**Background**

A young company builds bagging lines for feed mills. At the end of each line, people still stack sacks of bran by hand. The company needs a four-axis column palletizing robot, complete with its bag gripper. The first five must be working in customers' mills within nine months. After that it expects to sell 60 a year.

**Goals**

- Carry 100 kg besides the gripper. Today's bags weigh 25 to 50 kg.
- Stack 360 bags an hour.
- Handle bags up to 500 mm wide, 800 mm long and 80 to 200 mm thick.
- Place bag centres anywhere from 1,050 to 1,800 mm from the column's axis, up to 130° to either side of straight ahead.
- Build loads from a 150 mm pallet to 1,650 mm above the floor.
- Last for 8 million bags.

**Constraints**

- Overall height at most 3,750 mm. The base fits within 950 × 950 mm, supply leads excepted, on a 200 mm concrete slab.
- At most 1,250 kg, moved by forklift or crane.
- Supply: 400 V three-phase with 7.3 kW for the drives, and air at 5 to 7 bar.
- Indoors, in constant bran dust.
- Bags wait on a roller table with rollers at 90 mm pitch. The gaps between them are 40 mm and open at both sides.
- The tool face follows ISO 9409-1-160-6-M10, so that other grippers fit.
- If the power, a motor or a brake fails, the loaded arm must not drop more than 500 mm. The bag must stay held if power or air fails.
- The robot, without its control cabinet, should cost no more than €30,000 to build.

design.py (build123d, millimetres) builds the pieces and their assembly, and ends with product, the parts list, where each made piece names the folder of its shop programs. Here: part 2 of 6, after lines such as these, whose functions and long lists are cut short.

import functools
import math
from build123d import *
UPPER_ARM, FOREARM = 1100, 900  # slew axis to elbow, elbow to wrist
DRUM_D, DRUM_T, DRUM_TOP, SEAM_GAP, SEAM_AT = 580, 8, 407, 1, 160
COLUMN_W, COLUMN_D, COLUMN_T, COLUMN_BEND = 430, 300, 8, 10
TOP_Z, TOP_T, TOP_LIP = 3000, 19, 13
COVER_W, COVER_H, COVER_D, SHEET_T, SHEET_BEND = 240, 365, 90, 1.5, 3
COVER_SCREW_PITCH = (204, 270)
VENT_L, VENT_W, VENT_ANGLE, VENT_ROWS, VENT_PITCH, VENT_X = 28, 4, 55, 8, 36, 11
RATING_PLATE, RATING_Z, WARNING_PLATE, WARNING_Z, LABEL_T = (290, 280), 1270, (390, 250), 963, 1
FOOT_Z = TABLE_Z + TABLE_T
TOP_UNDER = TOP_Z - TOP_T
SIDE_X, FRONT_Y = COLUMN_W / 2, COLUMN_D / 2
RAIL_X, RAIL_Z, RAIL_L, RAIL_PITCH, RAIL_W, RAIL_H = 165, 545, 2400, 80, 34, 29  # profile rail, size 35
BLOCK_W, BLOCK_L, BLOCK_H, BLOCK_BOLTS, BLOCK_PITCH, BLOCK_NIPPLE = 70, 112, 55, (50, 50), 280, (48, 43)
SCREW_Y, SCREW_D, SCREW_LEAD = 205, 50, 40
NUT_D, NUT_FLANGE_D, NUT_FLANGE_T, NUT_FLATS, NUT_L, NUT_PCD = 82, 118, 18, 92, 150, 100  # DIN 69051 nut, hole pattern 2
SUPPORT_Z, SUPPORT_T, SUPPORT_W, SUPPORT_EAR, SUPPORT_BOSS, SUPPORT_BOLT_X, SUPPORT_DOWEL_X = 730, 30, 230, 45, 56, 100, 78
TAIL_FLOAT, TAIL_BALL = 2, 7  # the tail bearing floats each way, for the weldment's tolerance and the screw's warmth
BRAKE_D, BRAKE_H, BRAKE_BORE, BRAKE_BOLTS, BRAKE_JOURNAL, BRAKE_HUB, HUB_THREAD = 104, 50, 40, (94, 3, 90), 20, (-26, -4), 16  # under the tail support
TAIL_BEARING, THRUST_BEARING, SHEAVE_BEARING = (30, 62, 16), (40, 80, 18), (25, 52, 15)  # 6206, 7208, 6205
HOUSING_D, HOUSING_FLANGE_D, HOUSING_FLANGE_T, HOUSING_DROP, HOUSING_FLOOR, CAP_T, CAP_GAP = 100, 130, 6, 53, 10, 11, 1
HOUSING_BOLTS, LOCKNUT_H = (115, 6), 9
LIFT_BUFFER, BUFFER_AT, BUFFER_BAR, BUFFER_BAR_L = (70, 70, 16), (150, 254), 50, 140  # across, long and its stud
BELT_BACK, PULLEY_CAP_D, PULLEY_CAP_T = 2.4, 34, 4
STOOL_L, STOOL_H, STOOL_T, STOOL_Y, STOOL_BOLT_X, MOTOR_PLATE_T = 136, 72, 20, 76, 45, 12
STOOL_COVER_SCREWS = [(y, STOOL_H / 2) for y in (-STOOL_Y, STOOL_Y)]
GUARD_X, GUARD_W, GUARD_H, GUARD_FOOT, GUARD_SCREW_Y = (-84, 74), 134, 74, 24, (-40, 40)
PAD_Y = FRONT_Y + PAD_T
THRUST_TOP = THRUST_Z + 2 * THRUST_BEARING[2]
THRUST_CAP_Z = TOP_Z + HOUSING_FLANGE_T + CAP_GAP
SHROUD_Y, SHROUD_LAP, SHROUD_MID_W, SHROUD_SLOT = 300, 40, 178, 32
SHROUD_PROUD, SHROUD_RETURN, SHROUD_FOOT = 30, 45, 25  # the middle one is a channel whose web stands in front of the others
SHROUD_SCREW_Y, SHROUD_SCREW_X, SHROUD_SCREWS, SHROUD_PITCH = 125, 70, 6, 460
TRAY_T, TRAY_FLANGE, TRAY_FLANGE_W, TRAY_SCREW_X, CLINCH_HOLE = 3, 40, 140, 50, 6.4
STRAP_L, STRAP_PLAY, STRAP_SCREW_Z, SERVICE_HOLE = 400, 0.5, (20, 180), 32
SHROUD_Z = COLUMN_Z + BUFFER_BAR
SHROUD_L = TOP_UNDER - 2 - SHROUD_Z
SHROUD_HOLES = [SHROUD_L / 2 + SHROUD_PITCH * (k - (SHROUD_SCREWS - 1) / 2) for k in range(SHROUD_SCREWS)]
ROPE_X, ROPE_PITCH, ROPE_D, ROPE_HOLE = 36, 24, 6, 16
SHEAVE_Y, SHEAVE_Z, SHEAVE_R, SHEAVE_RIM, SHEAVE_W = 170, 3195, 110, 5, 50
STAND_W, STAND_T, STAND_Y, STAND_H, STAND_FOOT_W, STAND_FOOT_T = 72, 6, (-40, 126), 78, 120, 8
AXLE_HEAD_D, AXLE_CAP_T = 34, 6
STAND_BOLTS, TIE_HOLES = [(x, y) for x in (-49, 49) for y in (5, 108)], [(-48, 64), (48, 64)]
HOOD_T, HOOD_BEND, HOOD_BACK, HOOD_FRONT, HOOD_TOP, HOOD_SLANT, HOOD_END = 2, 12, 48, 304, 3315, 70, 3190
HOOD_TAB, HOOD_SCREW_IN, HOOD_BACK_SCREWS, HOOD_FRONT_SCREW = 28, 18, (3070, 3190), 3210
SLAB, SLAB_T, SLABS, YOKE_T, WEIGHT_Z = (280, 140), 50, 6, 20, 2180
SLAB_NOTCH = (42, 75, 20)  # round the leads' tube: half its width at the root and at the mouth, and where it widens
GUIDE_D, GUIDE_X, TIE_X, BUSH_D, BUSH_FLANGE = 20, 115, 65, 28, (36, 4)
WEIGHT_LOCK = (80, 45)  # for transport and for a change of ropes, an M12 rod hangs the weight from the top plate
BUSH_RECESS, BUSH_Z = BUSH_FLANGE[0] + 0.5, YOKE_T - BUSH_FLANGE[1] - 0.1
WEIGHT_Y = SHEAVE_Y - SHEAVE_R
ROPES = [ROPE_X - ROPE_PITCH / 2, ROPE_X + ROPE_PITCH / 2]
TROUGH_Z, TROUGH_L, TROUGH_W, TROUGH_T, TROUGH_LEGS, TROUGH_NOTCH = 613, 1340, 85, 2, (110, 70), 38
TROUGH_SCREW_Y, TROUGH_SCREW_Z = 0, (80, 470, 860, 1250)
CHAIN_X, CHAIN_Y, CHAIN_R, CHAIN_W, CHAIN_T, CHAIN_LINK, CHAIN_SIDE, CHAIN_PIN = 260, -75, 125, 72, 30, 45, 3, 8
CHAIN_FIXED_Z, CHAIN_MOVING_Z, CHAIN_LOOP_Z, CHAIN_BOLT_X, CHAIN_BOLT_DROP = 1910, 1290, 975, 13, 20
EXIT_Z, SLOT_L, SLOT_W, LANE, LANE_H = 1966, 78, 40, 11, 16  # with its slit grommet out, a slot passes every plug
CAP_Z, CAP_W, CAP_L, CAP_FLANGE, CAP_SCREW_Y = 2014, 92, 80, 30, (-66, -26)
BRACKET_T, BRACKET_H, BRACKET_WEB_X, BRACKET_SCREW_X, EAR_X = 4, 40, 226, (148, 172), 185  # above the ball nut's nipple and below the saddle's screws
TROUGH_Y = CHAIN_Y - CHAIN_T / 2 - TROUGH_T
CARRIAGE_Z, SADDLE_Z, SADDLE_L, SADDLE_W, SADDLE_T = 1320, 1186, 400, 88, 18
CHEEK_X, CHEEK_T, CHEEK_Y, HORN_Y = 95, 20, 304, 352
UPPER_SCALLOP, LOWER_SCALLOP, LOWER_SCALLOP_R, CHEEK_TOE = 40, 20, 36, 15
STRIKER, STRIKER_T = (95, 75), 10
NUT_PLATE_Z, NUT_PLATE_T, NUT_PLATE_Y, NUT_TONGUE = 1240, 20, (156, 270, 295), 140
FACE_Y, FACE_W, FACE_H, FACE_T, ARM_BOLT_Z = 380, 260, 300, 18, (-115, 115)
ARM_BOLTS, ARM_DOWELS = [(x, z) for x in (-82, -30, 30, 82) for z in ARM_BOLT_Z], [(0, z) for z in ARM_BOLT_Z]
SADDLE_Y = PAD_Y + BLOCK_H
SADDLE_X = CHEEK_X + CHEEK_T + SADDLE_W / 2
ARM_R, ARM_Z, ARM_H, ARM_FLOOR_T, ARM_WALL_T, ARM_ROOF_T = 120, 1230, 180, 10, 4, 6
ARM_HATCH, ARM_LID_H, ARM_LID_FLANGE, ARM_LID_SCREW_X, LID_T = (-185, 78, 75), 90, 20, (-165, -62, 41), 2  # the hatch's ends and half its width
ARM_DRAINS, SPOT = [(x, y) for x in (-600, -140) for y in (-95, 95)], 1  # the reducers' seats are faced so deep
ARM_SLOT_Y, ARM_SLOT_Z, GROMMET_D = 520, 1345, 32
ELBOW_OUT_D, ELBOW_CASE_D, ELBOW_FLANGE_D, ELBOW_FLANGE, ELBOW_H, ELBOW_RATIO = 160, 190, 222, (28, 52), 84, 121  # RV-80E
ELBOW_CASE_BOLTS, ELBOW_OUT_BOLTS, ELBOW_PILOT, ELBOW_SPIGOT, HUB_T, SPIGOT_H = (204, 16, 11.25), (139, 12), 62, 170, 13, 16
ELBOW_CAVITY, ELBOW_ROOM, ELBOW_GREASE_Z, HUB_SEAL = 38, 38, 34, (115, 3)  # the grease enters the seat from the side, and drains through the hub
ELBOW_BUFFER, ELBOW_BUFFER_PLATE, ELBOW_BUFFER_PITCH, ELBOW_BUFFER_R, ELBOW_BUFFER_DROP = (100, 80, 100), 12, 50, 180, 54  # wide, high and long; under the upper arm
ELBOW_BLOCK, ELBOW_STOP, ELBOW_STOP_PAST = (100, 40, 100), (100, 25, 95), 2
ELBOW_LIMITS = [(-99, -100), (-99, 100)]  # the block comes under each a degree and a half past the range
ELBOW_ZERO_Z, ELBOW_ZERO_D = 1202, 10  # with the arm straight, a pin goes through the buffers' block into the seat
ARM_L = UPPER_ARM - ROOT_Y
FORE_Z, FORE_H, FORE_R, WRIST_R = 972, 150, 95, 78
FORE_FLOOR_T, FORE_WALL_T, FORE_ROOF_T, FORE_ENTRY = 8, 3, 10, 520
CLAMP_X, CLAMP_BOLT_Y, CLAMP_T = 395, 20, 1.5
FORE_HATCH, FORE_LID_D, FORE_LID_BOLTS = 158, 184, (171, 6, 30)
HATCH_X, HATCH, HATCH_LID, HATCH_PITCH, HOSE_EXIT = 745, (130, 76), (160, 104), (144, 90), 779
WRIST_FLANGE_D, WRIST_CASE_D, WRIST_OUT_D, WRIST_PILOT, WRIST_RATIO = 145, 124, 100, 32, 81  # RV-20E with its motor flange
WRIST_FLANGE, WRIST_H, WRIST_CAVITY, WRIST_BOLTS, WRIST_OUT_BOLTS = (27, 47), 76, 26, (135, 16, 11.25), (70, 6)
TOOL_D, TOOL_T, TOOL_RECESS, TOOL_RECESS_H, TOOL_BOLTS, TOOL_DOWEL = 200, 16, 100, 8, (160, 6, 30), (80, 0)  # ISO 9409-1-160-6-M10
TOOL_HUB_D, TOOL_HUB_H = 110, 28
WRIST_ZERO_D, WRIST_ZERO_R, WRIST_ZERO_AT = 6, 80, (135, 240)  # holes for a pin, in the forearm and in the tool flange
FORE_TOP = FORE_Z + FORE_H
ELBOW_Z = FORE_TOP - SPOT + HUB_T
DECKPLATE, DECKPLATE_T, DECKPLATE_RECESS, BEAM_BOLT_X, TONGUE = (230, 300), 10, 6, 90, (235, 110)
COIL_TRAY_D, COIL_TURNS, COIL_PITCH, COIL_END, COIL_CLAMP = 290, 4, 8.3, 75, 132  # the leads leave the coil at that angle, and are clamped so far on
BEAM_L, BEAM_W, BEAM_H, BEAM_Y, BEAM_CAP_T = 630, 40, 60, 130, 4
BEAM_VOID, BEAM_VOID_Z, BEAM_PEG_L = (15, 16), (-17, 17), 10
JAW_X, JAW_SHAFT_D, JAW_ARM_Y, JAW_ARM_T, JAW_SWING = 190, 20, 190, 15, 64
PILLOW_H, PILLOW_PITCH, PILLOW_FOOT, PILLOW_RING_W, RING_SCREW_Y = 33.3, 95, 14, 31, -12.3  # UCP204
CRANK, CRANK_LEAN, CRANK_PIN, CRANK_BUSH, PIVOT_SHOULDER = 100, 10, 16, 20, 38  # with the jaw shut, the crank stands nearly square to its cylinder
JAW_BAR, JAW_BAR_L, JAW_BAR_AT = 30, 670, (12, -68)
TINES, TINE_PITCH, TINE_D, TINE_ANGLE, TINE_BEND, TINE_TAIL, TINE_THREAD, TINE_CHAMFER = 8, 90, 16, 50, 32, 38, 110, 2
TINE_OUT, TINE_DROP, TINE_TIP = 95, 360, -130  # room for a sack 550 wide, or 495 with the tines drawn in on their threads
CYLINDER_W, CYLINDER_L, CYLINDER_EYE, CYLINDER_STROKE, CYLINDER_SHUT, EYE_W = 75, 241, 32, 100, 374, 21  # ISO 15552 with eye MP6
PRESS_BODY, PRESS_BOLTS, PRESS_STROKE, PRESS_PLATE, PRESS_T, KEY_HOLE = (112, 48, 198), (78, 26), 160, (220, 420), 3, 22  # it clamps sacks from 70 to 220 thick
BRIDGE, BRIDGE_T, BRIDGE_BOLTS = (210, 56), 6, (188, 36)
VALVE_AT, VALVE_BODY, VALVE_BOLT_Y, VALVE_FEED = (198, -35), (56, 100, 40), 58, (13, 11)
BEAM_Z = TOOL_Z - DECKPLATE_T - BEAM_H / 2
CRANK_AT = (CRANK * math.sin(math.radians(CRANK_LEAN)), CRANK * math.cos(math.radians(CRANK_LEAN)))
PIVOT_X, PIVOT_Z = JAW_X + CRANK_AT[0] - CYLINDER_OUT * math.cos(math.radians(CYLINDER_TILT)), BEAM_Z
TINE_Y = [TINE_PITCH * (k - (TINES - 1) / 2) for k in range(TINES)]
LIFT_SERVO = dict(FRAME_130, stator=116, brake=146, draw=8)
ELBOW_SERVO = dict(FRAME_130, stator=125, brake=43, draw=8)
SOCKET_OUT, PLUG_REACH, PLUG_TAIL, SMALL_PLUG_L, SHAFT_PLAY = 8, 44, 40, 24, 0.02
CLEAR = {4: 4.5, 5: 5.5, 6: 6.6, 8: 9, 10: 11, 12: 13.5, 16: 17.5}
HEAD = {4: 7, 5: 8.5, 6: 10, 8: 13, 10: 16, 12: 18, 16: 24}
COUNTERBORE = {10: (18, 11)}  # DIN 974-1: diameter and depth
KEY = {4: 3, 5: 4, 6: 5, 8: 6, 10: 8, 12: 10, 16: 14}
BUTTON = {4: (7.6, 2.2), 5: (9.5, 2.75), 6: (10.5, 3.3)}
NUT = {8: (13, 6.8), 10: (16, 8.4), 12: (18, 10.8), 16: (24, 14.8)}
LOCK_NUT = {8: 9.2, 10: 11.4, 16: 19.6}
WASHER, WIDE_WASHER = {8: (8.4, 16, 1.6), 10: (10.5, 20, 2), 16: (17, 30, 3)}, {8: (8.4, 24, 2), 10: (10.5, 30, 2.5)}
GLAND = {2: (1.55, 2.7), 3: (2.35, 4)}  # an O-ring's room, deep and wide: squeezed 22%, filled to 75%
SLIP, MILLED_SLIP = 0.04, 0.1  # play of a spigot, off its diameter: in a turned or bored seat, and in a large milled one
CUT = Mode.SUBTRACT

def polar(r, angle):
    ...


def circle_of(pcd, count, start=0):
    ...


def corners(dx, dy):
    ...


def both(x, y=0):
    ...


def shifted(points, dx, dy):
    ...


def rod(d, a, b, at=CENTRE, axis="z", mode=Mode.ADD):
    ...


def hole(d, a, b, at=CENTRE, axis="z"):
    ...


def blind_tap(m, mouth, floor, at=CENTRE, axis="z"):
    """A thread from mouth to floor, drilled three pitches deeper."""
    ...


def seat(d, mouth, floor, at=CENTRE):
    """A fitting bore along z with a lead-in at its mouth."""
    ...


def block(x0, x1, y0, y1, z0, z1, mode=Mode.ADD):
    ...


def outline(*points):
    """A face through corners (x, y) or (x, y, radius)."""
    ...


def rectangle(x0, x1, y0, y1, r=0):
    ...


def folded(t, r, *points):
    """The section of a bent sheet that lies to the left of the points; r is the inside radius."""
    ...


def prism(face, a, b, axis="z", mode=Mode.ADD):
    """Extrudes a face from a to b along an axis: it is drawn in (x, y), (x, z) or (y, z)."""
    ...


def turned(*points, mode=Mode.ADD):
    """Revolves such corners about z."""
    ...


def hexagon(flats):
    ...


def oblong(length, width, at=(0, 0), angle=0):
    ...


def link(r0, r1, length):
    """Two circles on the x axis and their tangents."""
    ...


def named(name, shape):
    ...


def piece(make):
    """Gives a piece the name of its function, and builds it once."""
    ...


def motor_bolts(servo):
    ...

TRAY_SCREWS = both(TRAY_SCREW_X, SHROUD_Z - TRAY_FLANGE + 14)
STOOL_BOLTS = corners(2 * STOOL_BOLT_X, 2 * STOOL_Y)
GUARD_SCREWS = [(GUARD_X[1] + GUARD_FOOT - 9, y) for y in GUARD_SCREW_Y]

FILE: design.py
@piece
def make_motor_cover():
    w, h, edge = COVER_W / 2, COVER_H / 2, SHEET_T + SHEET_BEND + 1
    with BuildPart() as p:
        prism(folded(SHEET_T, SHEET_BEND, (w, 0), (w, COVER_D), (-w, COVER_D), (-w, 0)), -h, h - edge, "y")
        prism(folded(SHEET_T, SHEET_BEND, (h, 0), (h, COVER_D), (0, COVER_D)), edge - w, w - edge, "x")
        with BuildSketch(Plane.XY.offset(COVER_D)):
            with GridLocations(2 * VENT_X, VENT_PITCH, 2, VENT_ROWS):
                SlotOverall(VENT_L, VENT_W, rotation=VENT_ANGLE)
        extrude(amount=-SHEET_T, mode=CUT)
        hole(CLEAR[6], 0, COVER_D, corners(*COVER_SCREW_PITCH))
    return p.part


def label_plate(size):
    with BuildPart() as p:
        with BuildSketch():
            RectangleRounded(*size, 5)
        extrude(amount=LABEL_T)
    return p.part


@piece
def make_rating_plate():
    return label_plate(RATING_PLATE)


@piece
def make_warning_plate():
    return label_plate(WARNING_PLATE)


TRAY_LIP_Z = TRAY_FLANGE - 14
TRAY_NUTS = both(RAIL_X, TRAY_LIP_Z) + both(SHROUD_SCREW_X, TRAY_LIP_Z)


@piece
def make_drip_tray():
    w, d = SIDE_X - 5, SHROUD_Y - FRONT_Y
    with BuildPart() as p:
        prism(folded(TRAY_T, TRAY_T, (2 * TRAY_T + 1, 0), (d, 0), (d, TRAY_FLANGE)), -w, w, "x")
        prism(folded(TRAY_T, TRAY_T, (TRAY_T, -TRAY_FLANGE), (TRAY_T, 0), (d / 2, 0)), -TRAY_FLANGE_W / 2, TRAY_FLANGE_W / 2, "x")
        hole(CLEAR[12], 0, TRAY_T, shifted(both(*BUFFER_AT), 0, -FRONT_Y))
        hole(CLEAR[6], 0, TRAY_T, shifted(TRAY_SCREWS, 0, -SHROUD_Z), "y")
        hole(CLINCH_HOLE, d - TRAY_T, d, TRAY_NUTS, "y")
    return p.part


@piece
def make_side_shroud():
    """Left and right are one piece, turned end for end."""
    x, y, half = SIDE_X + SHEET_T, SHROUD_Y + SHEET_T, SHROUD_L / 2
    with BuildPart() as p:
        prism(folded(SHEET_T, SHEET_BEND, (x, FRONT_Y - SHROUD_LAP), (x, y), (SHROUD_MID_W / 2 + SHROUD_SLOT, y)), -half, half)
        hole(CLEAR[5], SIDE_X, x, [(SHROUD_SCREW_Y, z - half) for z in SHROUD_HOLES], "x")
        hole(SERVICE_HOLE, SIDE_X, x, [(SCREW_Y, 0)], "x")  # the lift brings each of the carriage's nipples to it
        hole(CLEAR[5], SHROUD_Y, y, [(RAIL_X, side * (half - TRAY_LIP_Z)) for side in (-1, 1)], "y")
    return p.part


MIDDLE_Z = (SHROUD_Z + TRAY_LIP_Z + TOP_Z - TOP_T / 2) / 2  # where the middle shroud's halves meet
MIDDLE_L = TOP_Z - MIDDLE_Z
STRAP_SCREWS = [q for z in STRAP_SCREW_Z for q in corners(2 * SHROUD_SCREW_X, 2 * z)]


@piece
def make_middle_shroud():
    """One of two halves, from their joint to a cranked foot; each comes straight off when the carriage stands in front of the other."""
    w, t, edge, knee = SHROUD_MID_W / 2, SHEET_T, SHEET_T + SHEET_BEND + 1, MIDDLE_L - SHROUD_FOOT
    with BuildPart() as p:
        prism(folded(t, SHEET_BEND, (w, t - SHROUD_RETURN), (w, t), (-w, t), (-w, t - SHROUD_RETURN)), SEAM_GAP / 2, knee - edge)
        prism(folded(t, SHEET_BEND, (t, SEAM_GAP / 2), (t, knee), (t - SHROUD_PROUD, knee), (t - SHROUD_PROUD, MIDDLE_L)), edge - w, w - edge, "x")
        hole(CLEAR[5], -SHROUD_PROUD, t, [q for z in (*STRAP_SCREW_Z, MIDDLE_L - TOP_T / 2) for q in both(SHROUD_SCREW_X, z)], "y")
    return p.part


@piece
def make_shroud_strap():
    """A channel that lies in both halves of the middle shroud, and makes one beam of them."""
    w, tip = SHROUD_MID_W / 2 - SHEET_T - STRAP_PLAY, SHEET_T - SHROUD_RETURN
    with BuildPart() as p:
        prism(folded(SHEET_T, SHEET_BEND, (w, tip), (w, 0), (-w, 0), (-w, tip)), -STRAP_L / 2, STRAP_L / 2)
        hole(CLINCH_HOLE, -SHEET_T, 0, STRAP_SCREWS, "y")
    return p.part


@piece
def make_chain_trough():
    with BuildPart() as p:
        prism(folded(TROUGH_T, TROUGH_T, (0, TROUGH_LEGS[0]), (0, 0), (TROUGH_W, 0), (TROUGH_W, TROUGH_LEGS[1])), 0, TROUGH_L)
        block(0, 3 * TROUGH_T, 0, TROUGH_LEGS[0], TROUGH_L - TROUGH_NOTCH, TROUGH_L, CUT)
        hole(CLEAR[6], 0, TROUGH_T, [(TROUGH_SCREW_Y - TROUGH_Y, z) for z in TROUGH_SCREW_Z], "x")
        hole(CLEAR[5], 0, TROUGH_T, shifted(both(CHAIN_BOLT_X), CHAIN_X - SIDE_X, CHAIN_FIXED_Z - CHAIN_BOLT_DROP - TROUGH_Z), "y")
    return p.part


@piece
def make_trough_cap():
    t, drop = TROUGH_T, CAP_Z - TROUGH_Z - TROUGH_L - 1
    with BuildPart() as p:
        prism(folded(t, t, (CAP_W, -drop), (CAP_W, 0), (0, 0), (0, CAP_FLANGE)), 2 * t + 1, CAP_L, "y")
        prism(folded(t, t, (CAP_L, 0), (0, 0), (0, -drop)), 2 * t + 3, CAP_W - 2 * t - 1, "x")
        hole(CLEAR[5], -t, 0, [(y - TROUGH_Y, CAP_FLANGE - 10) for y in CAP_SCREW_Y], "x")
    return p.part


# Lift drive


@piece
def make_tail_support():
    """Its back is milled to the screw's centre height; it is dowelled to the pad once the screw runs free at the bottom."""
    w, y, boss = SUPPORT_W / 2, PAD_Y - SCREW_Y, SUPPORT_BOSS
    with BuildPart() as p:
        prism(outline((-w, y), (w, y), (w, y + SUPPORT_EAR), (boss, y + SUPPORT_EAR, 10), (boss, boss, 12), (-boss, boss, 12), (-boss, y + SUPPORT_EAR, 10), (-w, y + SUPPORT_EAR)), 0, SUPPORT_T)
        seat(TAIL_BEARING[1], 0, TAIL_BEARING[2] + 2 * TAIL_FLOAT)
        hole(TAIL_BEARING[1] - 8, 0, SUPPORT_T)
        blind_tap(5, 0, 12, circle_of(*BRAKE_BOLTS))
        hole(8, y, y + SUPPORT_EAR, both(SUPPORT_DOWEL_X, SUPPORT_T / 2), "y")
        hole(CLEAR[10], y, y + SUPPORT_EAR, both(SUPPORT_BOLT_X, SUPPORT_T / 2), "y")
        hole(COUNTERBORE[10][0], y + SUPPORT_EAR - COUNTERBORE[10][1], y + SUPPORT_EAR, both(SUPPORT_BOLT_X, SUPPORT_T / 2), "y")  # the carriage passes over the heads
    return p.part


@piece
def make_pulley_cap():
    with BuildPart() as p:
        rod(PULLEY_CAP_D, 0, PULLEY_CAP_T)
        hole(CLEAR[8], 0, PULLEY_CAP_T)
    return p.part


@piece
def make_thrust_housing():
    bore, floor = THRUST_BEARING[1], HOUSING_FLOOR - HOUSING_DROP
    with BuildPart() as p:
        turned((bore - 10, -HOUSING_DROP, 0.5), (HOUSING_D - MILLED_SLIP, -HOUSING_DROP, 1), (HOUSING_D - MILLED_SLIP, 0), (HOUSING_FLANGE_D, 0, 0.5),
               (HOUSING_FLANGE_D, HOUSING_FLANGE_T, 0.5), (bore, HOUSING_FLANGE_T, 1), (bore, floor), (bore - 10, floor, 0.5))
        hole(CLEAR[8], 0, HOUSING_FLANGE_T, circle_of(*HOUSING_BOLTS))
    return p.part


@piece
def make_thrust_cap():
    """Its flange stands clear of the housing, so that the screws, tightened to 15 N m, press its nose on the bearings' outer rings."""
    d, nose = THRUST_BEARING[1] - 0.1, THRUST_TOP - THRUST_CAP_Z
    with BuildPart() as p:
        turned((d - 10, nose, 0.5), (d, nose, 0.5), (d, 0), (HOUSING_FLANGE_D, 0, 0.5), (HOUSING_FLANGE_D, CAP_T, 0.5), (38, CAP_T, 0.5), (38, 0, 0.5), (d - 10, 0))
        hole(CLEAR[8], 0, CAP_T, circle_of(*HOUSING_BOLTS))
    return p.part


@piece
def make_stool_bar():
    with BuildPart() as p:
        block(-STOOL_L / 2, STOOL_L / 2, -STOOL_T / 2, STOOL_T / 2, 0, STOOL_H)
        hole(CLEAR[10], 0, STOOL_H, both(STOOL_BOLT_X))
        blind_tap(5, -STOOL_L / 2, 10 - STOOL_L / 2, [(0, STOOL_H / 2)], "x")
    return p.part


@piece
def make_stool_cover():
    w = STOOL_Y + STOOL_T / 2
    with BuildPart() as p:
        prism(rectangle(-w, w, 1, STOOL_H - 1, 3), 0, SHEET_T)
        hole(CLEAR[5], 0, SHEET_T, STOOL_COVER_SCREWS)
    return p.part


@piece
def make_motor_plate():
    with BuildPart() as p:
        with BuildSketch():
            RectangleRounded(STOOL_L, 2 * STOOL_Y + STOOL_T + 10, 5)
            with Locations(*STOOL_BOLTS):
                SlotOverall(CLEAR[10] + 6, CLEAR[10], mode=CUT)
        extrude(amount=MOTOR_PLATE_T)
        seat(LIFT_SERVO["pilot"], MOTOR_PLATE_T, 0)
        hole(8, 0, MOTOR_PLATE_T, motor_bolts(LIFT_SERVO))
    return p.part


@piece
def make_belt_guard():
    (x0, x1), w, t, edge = GUARD_X, GUARD_W / 2, SHEET_T, SHEET_T + SHEET_BEND + 1
    with BuildPart() as p:
        prism(folded(t, SHEET_BEND, (w, 2), (w, GUARD_H), (-w, GUARD_H), (-w, 2)), x0, x1 - edge, "x")
        prism(folded(t, SHEET_BEND, (x1 + GUARD_FOOT, t), (x1, t), (x1, GUARD_H), (x0, GUARD_H)), edge - w, w - edge, "y")
        hole(CLEAR[5], 0, t, GUARD_SCREWS)
    return p.part


# Counterweight and sheave

STAND_GAP = STAND_W - 2 * STAND_T
HOOD_SCREWS = shifted([*[(HOOD_BACK + HOOD_SCREW_IN, z) for z in HOOD_BACK_SCREWS], (HOOD_FRONT - HOOD_SCREW_IN, HOOD_FRONT_SCREW)], -SHEAVE_Y, -SHEAVE_Z)


def hood_path(inset, foot):
    """The hood's outside, or a line so far inside it, about the sheave's axle."""
    back, front, top, slant = HOOD_BACK + inset, HOOD_FRONT - inset, HOOD_TOP - inset, HOOD_SLANT - inset * (1 - math.tan(math.radians(22.5)))
    return shifted([(front, HOOD_END), (front, top - slant), (front - slant, top), (back + slant, top), (back, top - slant), (back, TOP_Z + foot)], -SHEAVE_Y, -SHEAVE_Z)


@piece
def make_sheave_foot():
    (y0, y1), t = STAND_Y, STAND_FOOT_T
    with BuildPart() as p:
        prism(folded(t, COLUMN_BEND, (y0, STAND_H), (y0, 0), (y1, 0)), -STAND_FOOT_W / 2, STAND_FOOT_W / 2, "x")
        prism(oblong(ROPE_PITCH + ROPE_HOLE, ROPE_HOLE, (0, WEIGHT_Y)), 0, t, mode=CUT)
        hole(CLEAR[8], 0, t, STAND_BOLTS)
        hole(10.5, y0, y0 + t, TIE_HOLES, "y")
    return p.part


@piece
def make_sheave_cheek():
    path, knee = hood_path(2 * HOOD_T, STAND_FOOT_T), TOP_Z + GUARD_H + 8 - SHEAVE_Z
    toe = STAND_Y[1] - 4 - SHEAVE_Y
    with BuildPart() as p:
        prism(outline(path[0], *[(*q, HOOD_BEND - HOOD_T) for q in path[1:-1]], path[-1], (toe, path[-1][1]), (toe, knee, 8), (path[0][0] - 48, knee)), 0, STAND_T)
        hole(SHEAVE_BEARING[0], 0, STAND_T)
        hole(5, 0, STAND_T, HOOD_SCREWS)
    return p.part


@piece
def make_sheave_hood():
    """It is screwed on by four tabs after the ropes are laid on the sheave, and keeps them in their grooves."""
    t, w, back, front = HOOD_T, STAND_W / 2 + HOOD_T, HOOD_BACK - SHEAVE_Y, HOOD_FRONT - SHEAVE_Y
    low, high, nose = [z for _, z in HOOD_SCREWS]
    with BuildPart() as p:
        prism(folded(t, HOOD_BEND, *hood_path(0, STAND_FOOT_T + 1)), 2 * t - w, w - 2 * t, "x")
        prism(folded(t, t, (-w, back + HOOD_TAB), (-w, back), (w, back), (w, back + HOOD_TAB)), low - 10, high + 10)
        prism(folded(t, t, (w, front - HOOD_TAB), (w, front), (-w, front), (-w, front - HOOD_TAB)), nose - 10, nose + 10)
        hole(CLEAR[5], -w, w, HOOD_SCREWS, "x")
    return p.part


@piece
def make_sheave():
    (_, d, w), half, rim, groove = SHEAVE_BEARING, SHEAVE_W / 2, SHEAVE_R + SHEAVE_RIM, ROPE_D / 2 + 0.5
    d -= 0.02  # N7 seat: the outer rings turn under the load
    with BuildPart() as p:
        turned((d, -half, 0.5), (2 * rim, -half, 1), (2 * rim, half, 1), (d, half, 0.5), (d, half - w), (d - 6, half - w), (d - 6, w - half), (d, w - half))
        for z in (-ROPE_PITCH / 2, ROPE_PITCH / 2):
            floor = SHEAVE_R - ROPE_D / 2
            revolve(Plane.XZ.location * outline((rim + 1, z - groove), (rim + 1, z + groove), (floor, z + groove, groove), (floor, z - groove, groove)), Axis.Z, mode=CUT)
    return p.part


@piece
def make_sheave_axle():
    d, length = SHEAVE_BEARING[0] - 0.02, STAND_W - 1
    with BuildPart() as p:
        turned((0, -5), (AXLE_HEAD_D, -5, 1), (AXLE_HEAD_D, 0, 0.5), (d, 0), (d, length, 1), (0, length))
        blind_tap(10, length, length - 22)
    return p.part


@piece
def make_axle_cap():
    with BuildPart() as p:
        rod(AXLE_HEAD_D, 0, AXLE_CAP_T)
        hole(CLEAR[10], 0, AXLE_CAP_T)
    return p.part


def spacer(bore, d, length):
    with BuildPart() as p:
        turned((bore, 0, 0.3), (d, 0, 0.3), (d, length, 0.3), (bore, length, 0.3))
    return p.part


@piece
def make_sheave_spacer():
    return spacer(SHEAVE_BEARING[0] + 0.2, 32, (STAND_GAP - SHEAVE_W) / 2)


@piece
def make_sheave_sleeve():
    return spacer(SHEAVE_BEARING[0] + 0.2, 32, SHEAVE_W - 2 * SHEAVE_BEARING[2])


def slab_notch(side):
    """The room for the leads' tube, in the back (1) or the front (-1) of a slab."""
    (root, mouth, knee), edge = SLAB_NOTCH, WEIGHT_Y - SLAB[1] / 2
    half = [(mouth, edge), (root, knee, 8), (root, root, 16)]
    return outline(*[(x - ROPE_X, side * (y - WEIGHT_Y), *r) for x, y, *r in half + [(-x, *rest) for x, *rest in half[::-1]]])


@piece
def make_weight_slab():
    with BuildPart() as p:
        with BuildSketch():
            RectangleRounded(*SLAB, 10)
            add(slab_notch(1), mode=CUT)
        extrude(amount=SLAB_T)
        hole(GUIDE_D + 4, 0, SLAB_T, both(GUIDE_X))
        hole(CLEAR[16], 0, SLAB_T, both(TIE_X))
    return p.part


@piece
def make_weight_yoke():
    """The upper one is turned over, so both edges have the notch."""
    with BuildPart() as p:
        with BuildSketch():
            RectangleRounded(*SLAB, 10)
            add([slab_notch(1), slab_notch(-1)], mode=CUT)
        extrude(amount=YOKE_T)
        hole(BUSH_RECESS, BUSH_Z, YOKE_T, both(GUIDE_X))
        seat(BUSH_D, BUSH_Z, 0, both(GUIDE_X))
        hole(CLEAR[16], 0, YOKE_T, both(TIE_X))
        hole(12, 0, YOKE_T, both(ROPE_PITCH / 2) + [WEIGHT_LOCK])
    return p.part


@piece
def make_guide_bush():
    """Its flange is shut in between yoke and slab."""
    (d, h), bore = BUSH_FLANGE, GUIDE_D + 0.4
    with BuildPart() as p:
        turned((bore, -BUSH_Z, 0.5), (BUSH_D + 0.08, -BUSH_Z, 0.8), (BUSH_D + 0.08, 0), (d, 0), (d, h, 0.5), (bore, h, 1))
    return p.part


@piece
def make_guide_rod():
    length = TOP_UNDER - FOOT_Z - 2
    with BuildPart() as p:
        rod(GUIDE_D, -length, 0)
        blind_tap(10, 0, -24)
    return p.part


# Carriage

NUT_BOLTS = [polar(NUT_PCD / 2, half + a) for half in (0, 180) for a in (-45, -15, 15, 45)]
SADDLE_BOLTS = [q for z in (-BLOCK_PITCH / 2, BLOCK_PITCH / 2) for q in shifted(corners(*BLOCK_BOLTS), 0, z)]
BRACKET_Z = CHAIN_MOVING_Z - BRACKET_H / 2


@piece
def make_saddle():
    with BuildPart() as p:
        block(-SADDLE_L / 2, SADDLE_L / 2, -SADDLE_W / 2, SADDLE_W / 2, 0, SADDLE_T)
        hole(CLEAR[8], 0, SADDLE_T, [(z, x + RAIL_X - SADDLE_X) for x, z in SADDLE_BOLTS])
    return p.part


@piece
def make_carriage_cheek():
    """Its horn rises in front of the top plate. Two scallops lead the arm's moment past the ends of the welds to striker and face."""
    d, edge, horn = [y - SADDLE_Y for y in (FACE_Y, CHEEK_Y, HORN_Y)]
    h, r, (low, high) = FACE_H / 2 - 10, (horn - edge) / 2, [SADDLE_Z - CARRIAGE_Z + side * SADDLE_L / 2 for side in (-1, 1)]
    with BuildPart() as p:
        prism(outline((0, low), (edge, low, 4), (edge, LOWER_SCALLOP - h, LOWER_SCALLOP_R), (d - CHEEK_TOE, -h, 10), (d, -h), (d, h), (horn, h, 8),
                      (horn, high - UPPER_SCALLOP, r), (edge, high - UPPER_SCALLOP, r), (edge, high, 4), (0, high)), 0, CHEEK_T)
    return p.part


@piece
def make_striker():
    """It closes the corner of saddle and cheek, and meets a buffer."""
    w, d = STRIKER
    with BuildPart() as p:
        prism(outline((0, 0), (w, 0), (w, d, 30), (0, d)), -STRIKER_T / 2, STRIKER_T / 2)
    return p.part


@piece
def make_nut_plate():
    (y0, y1, y2), w = [y - SCREW_Y for y in NUT_PLATE_Y], NUT_TONGUE / 2
    with BuildPart() as p:
        prism(outline((-CHEEK_X, y0, 5), (CHEEK_X, y0, 5), (CHEEK_X, y1), (w, y1, 10), (w, y2, 10), (-w, y2, 10), (-w, y1, 10), (-CHEEK_X, y1)), 0, NUT_PLATE_T)
        seat(NUT_D, 0, NUT_PLATE_T)
        hole(10, 0, NUT_PLATE_T, NUT_BOLTS)
        hole(CLEAR[12], 0, NUT_PLATE_T, [(x, SHEAVE_Y + SHEAVE_R - SCREW_Y) for x in ROPES])
    return p.part


@piece
def make_carriage_face():
    w, h, ear = FACE_W / 2, FACE_H / 2, BRACKET_Z - CARRIAGE_Z
    low, high = ear - BRACKET_H / 2, ear + BRACKET_H / 2
    with BuildPart() as p:
        prism(outline((-w, -h, 10), (w, -h, 10), (w, low, 8), (EAR_X, low, 8), (EAR_X, high, 8), (w, high, 8), (w, h, 10), (-w, h, 10)), 0, FACE_T)
        hole(12, 0, FACE_T, ARM_BOLTS)
        hole(10, 0, FACE_T, ARM_DOWELS)
        hole(6, 0, FACE_T, [(x, ear) for x in BRACKET_SCREW_X])
    return p.part


@piece
def make_chain_bracket():
    t, web, front, back = BRACKET_T, BRACKET_WEB_X, FACE_Y + FACE_T, CHAIN_Y + 2 * CHAIN_R + CHAIN_T / 2
    with BuildPart() as p:
        prism(folded(t, t, (FACE_W / 2 + 5, front), (web, front), (web, back), (CHAIN_X + CHAIN_W / 2, back)), -BRACKET_H / 2, BRACKET_H / 2)
        hole(CLEAR[6], front, front + t, [(x, 0) for x in BRACKET_SCREW_X], "y")
        hole(CLEAR[5], back, back + t, shifted(both(CHAIN_BOLT_X), CHAIN_X, BRACKET_H / 2 - CHAIN_BOLT_DROP), "y")
    return p.part


# Upper arm: the origin is on the elbow, and +x points away from the column


def arm_outline():
    return outline((-ARM_L, -ARM_R), (ARM_R, -ARM_R, ARM_R), (ARM_R, ARM_R, ARM_R), (-ARM_L, ARM_R))


@piece
def make_arm_root():
    with BuildPart() as p:
        with BuildSketch():
            RectangleRounded(FACE_W, FACE_H, 10)
            RectangleRounded(2 * ARM_R - 70, ARM_H - 70, 20, mode=CUT)
        extrude(amount=FACE_T)
        hole(CLEAR[12], 0, FACE_T, ARM_BOLTS)
        hole(10, 0, FACE_T, ARM_DOWELS)
    return p.part


@piece
def make_arm_floor():
    with BuildPart() as p:
        prism(arm_outline(), 0, ARM_FLOOR_T)
        hole(ELBOW_FLANGE_D + 2, 0, SPOT)
        seat(ELBOW_SPIGOT, SPOT, ARM_FLOOR_T)
        hole(8, 0, ARM_FLOOR_T, circle_of(*ELBOW_CASE_BOLTS))
        hole(7, 0, ARM_FLOOR_T, ARM_DRAINS)
        hole(12, 0, ARM_FLOOR_T, ELBOW_LIMITS)
    return p.part


@piece
def make_elbow_stop():
    w, t, h = ELBOW_STOP
    with BuildPart() as p:
        block(-w / 2, w / 2, -t / 2, t / 2, -h, 0)
        hole(CLEAR[10], -t / 2, t / 2, both(ELBOW_BUFFER_PITCH / 2, -ELBOW_BUFFER_DROP), "y")
    return p.part


@piece
def make_arm_wall():
    h = ARM_H - ARM_FLOOR_T - ARM_ROOF_T
    with BuildPart() as p:
        prism(folded(ARM_WALL_T, ARM_R - ARM_WALL_T, (-ARM_L, -ARM_R), (ARM_R, -ARM_R), (ARM_R, ARM_R), (-ARM_L, ARM_R)), 0, h)
        prism(oblong(SLOT_L, SLOT_W, (ARM_SLOT_Y - UPPER_ARM, ARM_SLOT_Z - ARM_Z - ARM_FLOOR_T)), -ARM_R, 0, "y", CUT)
    return p.part


ARM_LID_W = ARM_HATCH[2] + 5
ARM_LID_SCREWS = [(x, side * (ARM_LID_W + ARM_LID_FLANGE - 8)) for x in ARM_LID_SCREW_X for side in (-1, 1)]


@piece
def make_arm_roof():
    """The hatch has round ends, which lead the arm's torsion past it."""
    x0, x1, w = ARM_HATCH
    with BuildPart() as p:
        prism(arm_outline(), 0, ARM_ROOF_T)
        prism(rectangle(x0, x1, -w, w, w), 0, ARM_ROOF_T, mode=CUT)
        hole(5, 0, ARM_ROOF_T, ARM_LID_SCREWS)
    return p.part


@piece
def make_arm_lid():
    """A hood over the elbow's motor; the forearm's leads leave it on the axis."""
    t, h, w, tip, edge = LID_T, ARM_LID_H, ARM_LID_W, ARM_LID_W + ARM_LID_FLANGE, 2 * LID_T + 1
    x0, x1 = ARM_HATCH[0] - edge, ARM_HATCH[1] + edge
    with BuildPart() as p:
        prism(folded(t, t, (tip, t), (w, t), (w, h), (-w, h), (-w, t), (-tip, t)), x0 + edge, x1 - edge, "x")
        prism(folded(t, t, (x1, 1), (x1, h), (x0, h), (x0, 1)), edge - w, w - edge, "y")
        hole(GROMMET_D, h - t, h)
        hole(CLEAR[5], 0, t, ARM_LID_SCREWS)
    return p.part


ELBOW_SEAT_Z = ELBOW_Z + ELBOW_FLANGE[1]

@piece
def make_elbow_seat():
    h, r, pilot = ARM_Z + SPOT - ELBOW_SEAT_Z, ELBOW_FLANGE_D / 2, ELBOW_SERVO["pilot"]
    with BuildPart() as p:
        turned((ELBOW_CASE_D, 0, 0.5), (ELBOW_FLANGE_D, 0, 0.5), (ELBOW_FLANGE_D, h, 0.5), (ELBOW_SPIGOT - MILLED_SLIP, h), (ELBOW_SPIGOT - MILLED_SLIP, h + SPIGOT_H, 1),
               (pilot, h + SPIGOT_H, 0.5), (pilot, ELBOW_ROOM, 0.5), (ELBOW_CASE_D, ELBOW_ROOM))
        hole(CLEAR[8], 0, h, circle_of(*ELBOW_CASE_BOLTS))
        blind_tap(8, h + SPIGOT_H, h + SPIGOT_H - 15, motor_bolts(ELBOW_SERVO))
        hole(6, ELBOW_CASE_D / 2 - 1, r, [(0, ELBOW_GREASE_Z)], "x")
        hole(ELBOW_ZERO_D, r - 10, r, [(0, ELBOW_ZERO_Z - ELBOW_SEAT_Z)], "x")
        with Locations((r - 10, 0, ELBOW_ZERO_Z - ELBOW_SEAT_Z)):
            Cone(ELBOW_ZERO_D / 2, 0, 0.3 * ELBOW_ZERO_D, rotation=(0, -90, 0), align=(Align.CENTER, Align.CENTER, Align.MIN), mode=CUT)  # the drill's point
    return p.part


def hub_profile():
    lower, upper = ELBOW_PILOT - MILLED_SLIP, ELBOW_PILOT - SLIP  # the pilots in the forearm and in the reducer
    return (0, -8), (lower, -8, 0.5), (lower, 0), (ELBOW_OUT_D, 0, 0.5), (ELBOW_OUT_D, HUB_T, 0.5), (upper, HUB_T), (upper, HUB_T + 4, 0.5), (0, HUB_T + 4)


@piece
def make_elbow_hub():
    """It closes the reducer's grease room from below, with an O-ring and a drain plug."""
    (depth, width), r = GLAND[HUB_SEAL[1]], sum(HUB_SEAL) / 2
    with BuildPart() as p:
        turned(*hub_profile())
        revolve(Plane.XZ.location * rectangle(r - width / 2, r + width / 2, HUB_T - depth, HUB_T), Axis.Z, mode=CUT)
        hole(CLEAR[10], 0, HUB_T, circle_of(*ELBOW_OUT_BOLTS))
        hole(10, -8, HUB_T + 4)
    return p.part


# Forearm: the origin is on the elbow, and +x points to the wrist

CLAMP_BOLTS = [(CLAMP_X, y) for y in (-CLAMP_BOLT_Y, CLAMP_BOLT_Y)]
(FORE_ZERO,), TOOL_ZERO = shifted([polar(WRIST_ZERO_R, WRIST_ZERO_AT[0])], FOREARM, 0), polar(WRIST_ZERO_R, WRIST_ZERO_AT[1])


@piece
def make_forearm_roof():
    with BuildPart() as p:
        prism(link(FORE_R, WRIST_R, FOREARM), 0, FORE_ROOF_T)
        hole(ELBOW_OUT_D + 2, FORE_ROOF_T - SPOT, FORE_ROOF_T)
        seat(ELBOW_PILOT, FORE_ROOF_T - SPOT, 0)
        hole(CLEAR[10], 0, FORE_ROOF_T, circle_of(*ELBOW_OUT_BOLTS))
        hole(GROMMET_D, 0, FORE_ROOF_T, [(FORE_ENTRY, 0)])
        hole(5, 0, FORE_ROOF_T, CLAMP_BOLTS)
    return p.part


@piece
def make_buffer_block():
    length, t, h = ELBOW_BLOCK
    with BuildPart() as p:
        block(-length / 2, length / 2, -t / 2, t / 2, 0, h)
        hole(ELBOW_ZERO_D, -length / 2, length / 2, [(0, ELBOW_ZERO_Z - FORE_TOP)], "x")
    return p.part


@piece
def make_forearm_wall():
    h, t = FORE_H - FORE_FLOOR_T - FORE_ROOF_T, FORE_WALL_T
    with BuildPart() as p:
        prism(link(FORE_R, WRIST_R, FOREARM), 0, h)
        prism(link(FORE_R - t, WRIST_R - t, FOREARM), 0, h, mode=CUT)
        with Locations(Pos(0, -FORE_R, 0) * Rot(0, 0, math.degrees(math.asin((FORE_R - WRIST_R) / FOREARM))) * Pos(FOREARM / 2, 0, h / 2)):
            Box(SEAM_GAP, 4 * t, h, mode=CUT)
    return p.part


@piece
def make_forearm_floor():
    t = FORE_FLOOR_T
    with BuildPart() as p:
        with BuildSketch():
            add(link(FORE_R, WRIST_R, FOREARM))
            Circle(FORE_HATCH / 2, mode=CUT)
            with Locations((HATCH_X, 0)):
                RectangleRounded(*HATCH, 15, mode=CUT)
        extrude(amount=t)
        hole(WRIST_FLANGE_D + 2, 0, SPOT, [(FOREARM, 0)])
        seat(WRIST_CASE_D, SPOT, t, [(FOREARM, 0)])
        hole(6, 0, t, shifted(circle_of(*WRIST_BOLTS), FOREARM, 0))
        hole(WRIST_ZERO_D, 0, t, [FORE_ZERO])
        hole(4, 0, t, circle_of(*FORE_LID_BOLTS) + shifted(corners(*HATCH_PITCH), HATCH_X, 0))
    return p.part


@piece
def make_forearm_lid():
    with BuildPart() as p:
        rod(FORE_LID_D, 0, LID_T)
        hole(CLEAR[4], 0, LID_T, circle_of(*FORE_LID_BOLTS))
    return p.part


@piece
def make_wrist_lid():
    with BuildPart() as p:
        with BuildSketch():
            RectangleRounded(*HATCH_LID, 8)
        extrude(amount=LID_T)
        hole(GROMMET_D, 0, LID_T, [(HOSE_EXIT - HATCH_X, 0)])
        hole(CLEAR[4], 0, LID_T, corners(*HATCH_PITCH))
    return p.part


@piece
def make_tool_flange():
    """The heads of its own screws lie below the floor of the centring recess."""
    pilot, top, (sink, sink_h) = WRIST_PILOT - SLIP, TOOL_HUB_H, COUNTERBORE[10]
    with BuildPart() as p:
        turned((TOOL_RECESS, 0, 0.5), (TOOL_D, 0, 1), (TOOL_D, TOOL_T, 1), (TOOL_HUB_D, TOOL_T), (TOOL_HUB_D, top, 1), (pilot, top), (pilot, top + 3, 0.5), (13, top + 3),
               (13, TOOL_RECESS_H), (TOOL_RECESS, TOOL_RECESS_H))
        hole(CLEAR[10], 0, top, circle_of(*WRIST_OUT_BOLTS))
        hole(sink, 0, TOOL_RECESS_H + sink_h, circle_of(*WRIST_OUT_BOLTS))
        hole(10, 0, TOOL_T, circle_of(*TOOL_BOLTS) + [TOOL_DOWEL])
        hole(WRIST_ZERO_D, 0, TOOL_T, [TOOL_ZERO])
    return p.part


# Gripper

BEAM_BOLTS = corners(2 * BEAM_BOLT_X, 2 * BEAM_Y)
PILLOW_BOLT_X = [side * JAW_X + x for side in (-1, 1) for x in (-PILLOW_PITCH / 2, PILLOW_PITCH / 2)]
JAW_SPAN = JAW_ARM_Y + JAW_ARM_T / 2
PIVOT_L = JAW_ARM_Y + EYE_W / 2 + 0.4 - BEAM_Y - BEAM_W / 2
VALVE_SCREWS = [(0, -VALVE_BOLT_Y), (0, VALVE_BOLT_Y)]
COIL_R, FEED = FOREARM - HOSE_EXIT, Rot(0, 0, COIL_END - 90)  # the leads leave the coil along FEED's +x
FEED_CLAMP = FEED * Pos(COIL_CLAMP, COIL_R)


@piece
def make_centring_ring():
    h = DECKPLATE_RECESS + TOOL_RECESS_H - 0.2
    with BuildPart() as p:
        turned((TOOL_RECESS - 10, 0, 0.5), (TOOL_RECESS - SLIP, 0, 0.5), (TOOL_RECESS - SLIP, h, 0.5), (TOOL_RECESS - 10, h, 0.5))
    return p.part


@piece
def make_gripper_plate():
    t, x, y, (tip, w) = DECKPLATE_T, DECKPLATE[0] / 2, DECKPLATE[1] / 2, TONGUE
    with BuildPart() as p:
        prism(outline(*[(*q, 10) for q in ((-x, -y), (x, -y), (x, -w), (tip, -w), (tip, w), (x, w), (x, y), (-x, y))]), 0, t)
        seat(TOOL_RECESS, t, t - DECKPLATE_RECESS)
        hole(TOOL_RECESS - 6, 0, t)
        hole(CLEAR[10], 0, t, circle_of(*TOOL_BOLTS))
        hole(CLEAR[8], 0, t, BEAM_BOLTS)
        hole(10, 0, t, [TOOL_DOWEL])
        hole(WRIST_ZERO_D + 1, 0, t, [TOOL_ZERO])
        hole(6, 0, t, corners(*BRIDGE_BOLTS))
        hole(5, 0, t, shifted(VALVE_SCREWS, *VALVE_AT))
        with Locations(FEED_CLAMP):
            hole(5, 0, t, shifted(CLAMP_BOLTS, -CLAMP_X, 0))
    return p.part


@piece
def make_coil_tray():
    """The coiled leads lie on it, and open and close on it as the wrist turns."""
    with BuildPart() as p:
        with BuildSketch():
            Circle(COIL_TRAY_D / 2)
            for x, y in BEAM_BOLTS:
                add(oblong(60, 20, (x, y - math.copysign(20, y)), 90))
            Circle(TOOL_D / 2 + 2, mode=CUT)
        extrude(amount=LID_T)
        hole(CLEAR[8], 0, LID_T, BEAM_BOLTS)
    return p.part


def beam_voids(grow=0):
    w, h = [(size + grow) / 2 for size in BEAM_VOID]
    return [rectangle(-w, w, z - h, z + h, 2) for z in BEAM_VOID_Z]


def beam_section():
    """Extruded profile with two T-slots in each side and two voids."""
    w, h = BEAM_W / 2, BEAM_H / 2
    slot = [(0, -4), (3, -4), (3, -7, 0.5), (9, -7, 1), (9, 7, 1), (3, 7, 0.5), (3, 4), (0, 4)]
    side = [(w, -h, 2), *[(w - u, z + v, *r) for z in (-h + 12, h - 12) for u, v, *r in slot], (w, h, 2)]
    rim = outline(*side, *[(-u, -v, *r) for u, v, *r in side])
    return Face(rim.outer_wire(), [void.outer_wire() for void in beam_voids()])


@piece
def make_gripper_beam():
    with BuildPart() as p:
        prism(beam_section(), -BEAM_L / 2, BEAM_L / 2, "x")
        hole(CLEAR[10], -BEAM_H / 2, BEAM_H / 2, [(x, 0) for x in PILLOW_BOLT_X])
        hole(CLEAR[8], -BEAM_H / 2, BEAM_H / 2, both(BEAM_BOLT_X))
        hole(CLEAR[10], -BEAM_W / 2, BEAM_W / 2, [(PIVOT_X, PIVOT_Z - BEAM_Z)], "y")
    return p.part


def jaw_lever(crank):
    """Pivot at the origin; +x is outward and +y is up."""
    with BuildPart() as p:
        with BuildSketch():
            add(Rot(0, 0, math.degrees(math.atan2(JAW_BAR_AT[1], JAW_BAR_AT[0]))) * link(22, 32, math.hypot(*JAW_BAR_AT)))
            if crank:
                add(Rot(0, 0, 90 - CRANK_LEAN) * link(22, 18, CRANK))
            with Locations(JAW_BAR_AT):
                Rectangle(JAW_BAR + 0.4, JAW_BAR + 0.4, rotation=TINE_ANGLE, mode=CUT)
        extrude(amount=JAW_ARM_T)
        hole(JAW_SHAFT_D + 0.05, 0, JAW_ARM_T)
        if crank:
            hole(CRANK_BUSH, 0, JAW_ARM_T, [CRANK_AT])
    return p.part


@piece
def make_jaw_arm():
    return jaw_lever(False)


@piece
def make_jaw_crank():
    return jaw_lever(True)


@piece
def make_jaw_bar():
    with BuildPart() as p:
        Box(JAW_BAR_L, JAW_BAR, JAW_BAR)
        hole(TINE_D + 0.5, -JAW_BAR / 2, JAW_BAR / 2, [(y, 0) for y in TINE_Y])
    return p.part


@piece
def make_jaw_shaft():
    half = JAW_SPAN - 0.3
    with BuildPart() as p:
        turned((0, -half), (JAW_SHAFT_D, -half, 1), (JAW_SHAFT_D, half, 1), (0, half))
        blind_tap(8, half, half - 20)
        blind_tap(8, -half, 20 - half)
    return p.part


@piece
def make_jaw_spacer():
    return spacer(JAW_SHAFT_D + 0.2, 27, JAW_ARM_Y - JAW_ARM_T / 2 - BEAM_Y - PILLOW_RING_W / 2)


def tine_corners():
    """Centre line from the threaded tail to the tip, about the jaw's pivot."""
    way, bar = Vector(polar(1, TINE_ANGLE - 90)), Vector(JAW_BAR_AT)
    return [bar - way * TINE_TAIL, bar + way * ((TINE_OUT - bar.X) / way.X), Vector(TINE_OUT, -TINE_DROP), Vector(TINE_TIP, -TINE_DROP)]


@piece
def make_tine():
    with BuildPart() as p:
        with BuildLine() as path:
            FilletPolyline(*tine_corners(), radius=TINE_BEND)
        with BuildSketch(Plane(tine_corners()[0], z_dir=tine_corners()[1] - tine_corners()[0])):
            Circle(TINE_D / 2)
        sweep(path=path.line)
        chamfer(p.faces().filter_by(GeomType.PLANE).edges(), TINE_CHAMFER)
    return p.part


@piece
def make_pivot_sleeve():
    shoulder = PIVOT_L - EYE_W - 0.8
    with BuildPart() as p:
        turned((10.5, 0, 0.3), (PIVOT_SHOULDER, 0, 0.5), (PIVOT_SHOULDER, shoulder, 0.5), (CRANK_PIN - 0.05, shoulder), (CRANK_PIN - 0.05, PIVOT_L, 0.5), (10.5, PIVOT_L, 0.3))
    return p.part


@piece
def make_press_bridge():
    with BuildPart() as p:
        with BuildSketch():
            RectangleRounded(*BRIDGE, 6)
        extrude(amount=BRIDGE_T)
        hole(CLEAR[6], 0, BRIDGE_T, corners(*BRIDGE_BOLTS) + corners(*PRESS_BOLTS))
    return p.part


@piece
def make_press_plate():
    w, half, t = PRESS_PLATE[0] / 2, PRESS_PLATE[1] / 2, PRESS_T
    with BuildPart() as p:
        prism(folded(t, 2 * t, (-w, 20), (20 - w, 0), (w - 20, 0), (w, 20)), -half, half, "y")
        hole(CLEAR[6], 0, t, corners(*PRESS_BOLTS))
        hole(KEY_HOLE, 0, t, circle_of(*TOOL_BOLTS))  # the tool's screws and their key pass through
    return p.part


# Bought parts

STANDARD = {}  # the standard that each set of fasteners is ordered by


def standard(name, code, shape):
    STANDARD[name] = {"bought": code, "finish": {"ISO4762": "blackened steel", "ISO4026": "blackened steel", "ORING": "black rubber"}.get(code.split()[0], "zinc steel")}
    return named(name, shape)


def cap_screw(name, m, length):
    with BuildPart() as p:
        turned((0, -length), (m, -length, 0.5), (m, 0), (HEAD[m], 0), (HEAD[m], m, m / 10), (0, m))
        prism(hexagon(KEY[m]), 0.45 * m, m, mode=CUT)
    return standard(name, f"ISO4762 M{m}x{length}", p.part)


def button_screw(name, m, length):
    d, h = BUTTON[m]
    with BuildPart() as p:
        revolve(Plane.XZ.location * outline((0, -length), (m / 2, -length), (m / 2, 0), (d / 2, 0), (d / 2, h, 0.85 * h), (0, h)), Axis.Z)
        prism(hexagon(0.62 * m), 0.4 * h, h, mode=CUT)
    return standard(name, f"ISO7380 M{m}x{length}", p.part)


def set_screw(name, m, length):
    with BuildPart() as p:
        turned((0, -length), (m, -length, 0.6), (m, 0), (0, 0))
        prism(hexagon(m / 2), -length / 3, 0, mode=CUT)
    return standard(name, f"ISO4026 M{m}x{length}", p.part)


def nut(name, m):
    with BuildPart() as p:
        prism(hexagon(NUT[m][0]), 0, NUT[m][1])
        hole(m, 0, NUT[m][1])
    return standard(name, f"ISO4032 M{m}", p.part)


def lock_nut(name, m):
    flats, h = NUT[m]
    with BuildPart() as p:
        prism(hexagon(flats), 0, h)
        turned((0, h), (0.94 * flats, h), (0.8 * flats, LOCK_NUT[m]), (0, LOCK_NUT[m]))
        hole(m, 0, LOCK_NUT[m])
    return standard(name, f"ISO7040 M{m}", p.part)


def clinch_nut(name):
    with BuildPart() as p:
        turned((5, -0.9), (CLINCH_HOLE, -0.9), (CLINCH_HOLE, 0), (8.7, 0), (8.7, 2), (5, 2))
    return standard(name, "CLINCH M5", p.part)


def washer(name, m, wide=False):
    bore, d, t = (WIDE_WASHER if wide else WASHER)[m]
    with BuildPart() as p:
        turned((bore, 0), (d, 0), (d, t), (bore, t))
    return standard(name, f"wide washer ISO 7093 M{m}" if wide else f"ISO7089 M{m}", p.part)


def o_ring(name, seal):
    bore, cord, _ = seal
    with BuildPart() as p:
        Torus((bore + cord) / 2, cord / 2)
    return standard(name, f"ORING {bore}x{cord}", p.part)


def dowel(name, d, length):
    with BuildPart() as p:
        turned((0, 0), (d, 0, 0.8), (d, length, 0.8), (0, length))
    return standard(name, f"ISO2338 {d}x{length}", p.part)


def stud(name, m, length):
    with BuildPart() as p:
        turned((0, -length), (m, -length, 0.6), (m, 0, 0.6), (0, 0))
    return standard(name, f"ROD M{m}x{length}", p.part)


def bearing_ring(name, size, outer, ball=0):
    """The balls, where their size is given, are one ring on the inner race"""
    bore, d, w = size
    race = bore + 0.32 * (d - bore)
    with BuildPart() as p:
        turned(*[(race + 0.6, 0), (d, 0, 0.5), (d, w, 0.5), (race + 0.6, w)] if outer else [(bore, 0, 0.5), (race, 0), (race, w), (bore, w, 0.5)])
        if ball:
            with Locations((0, 0, w / 2)):
                Torus((race + 0.3) / 2, ball / 2 + 0.03 * outer, mode=CUT if outer else Mode.ADD)
    return named(name, p.part)


def servo_top(s):
    return s["stator"] + s["brake"]


def servo_sockets(s):
    """Heights of the power and the encoder socket, on the motor's +x side."""
    return servo_top(s) - s["socket"], servo_top(s) + s["cap"] / 2


def servo_shell(s, z0, z1):
    """A length of the motor's body, with its corners cut back for the flange screws and grooves in its sides."""
    half, cut = s["body"] / 2, (s["pcd"] - HEAD[s["bolt"]] - 2) / math.sqrt(2) - s["body"] / 2
    prism(outline(*[q for a, b in ((1, 1), (-1, 1), (-1, -1), (1, -1)) for q in ((a * half, b * cut), (a * cut, b * half))[::a * b]]), z0, z1)
    rod(s["body"] / 25, z0 + 8, z1 - 8, [(k * cut / 2, side * half) for k in (-1, 0, 1) for side in (-1, 1)], mode=CUT)


def servo_socket(s, z, root):
    rod(s["socket"] + 4, root, s["body"] / 2 + 1, [(0, z)], "x")
    rod(s["socket"], root, s["body"] / 2 + 1 + SOCKET_OUT, [(0, z)], "x")


def servo_stator(name, s):
    with BuildPart() as p:
        with BuildSketch():
            Rectangle(s["side"], s["side"])
            Circle(s["pcd"] / 2 + s["bolt"], mode=Mode.INTERSECT)
        extrude(amount=s["flange"])
        rod(s["pilot"] - SLIP, -3, 0)
        servo_shell(s, s["flange"], s["stator"])
        if not s["brake"]:
            servo_socket(s, servo_sockets(s)[0], s["body"] / 2 - 2)
        hole(CLEAR[s["bolt"]], 0, s["flange"], motor_bolts(s))
        hole(s["shaft"] + 0.1, -3, s["stator"])
        hole(s["body"] / 2 + 1, s["flange"] + 6, s["stator"] - 12)
    return named(name, p.part)


def servo_rotor(name, s):
    end = s["shaft"] - SHAFT_PLAY
    with BuildPart() as p:
        turned((0, -s["out"]), (end, -s["out"], 1), (end, -3), (s["shaft"], -2), (s["shaft"], s["flange"] + 6.1), (s["body"] / 2, s["flange"] + 6.1), (s["body"] / 2, s["stator"] - 12.1),
               (s["shaft"], s["stator"] - 12.1), (s["shaft"], servo_top(s) - 1), (8, servo_top(s) - 1), (8, servo_top(s) + 8), (0, servo_top(s) + 8))
        block(0, s["shaft"] / 2 + 0.4 * s["key"], 0.01 - s["key"] / 2, s["key"] / 2 - 0.01, 2 - s["out"], -9)
        if "draw" in s:
            hole(s["draw"], -s["out"], 2.5 * s["draw"] - s["out"])
    return named(name, p.part)


def servo_brake(name, s):
    with BuildPart() as p:
        servo_shell(s, s["stator"], servo_top(s))
        servo_socket(s, servo_sockets(s)[0], s["body"] / 2 - 2)
        hole(s["shaft"] + 0.1, s["stator"], servo_top(s))
    return named(name, p.part)
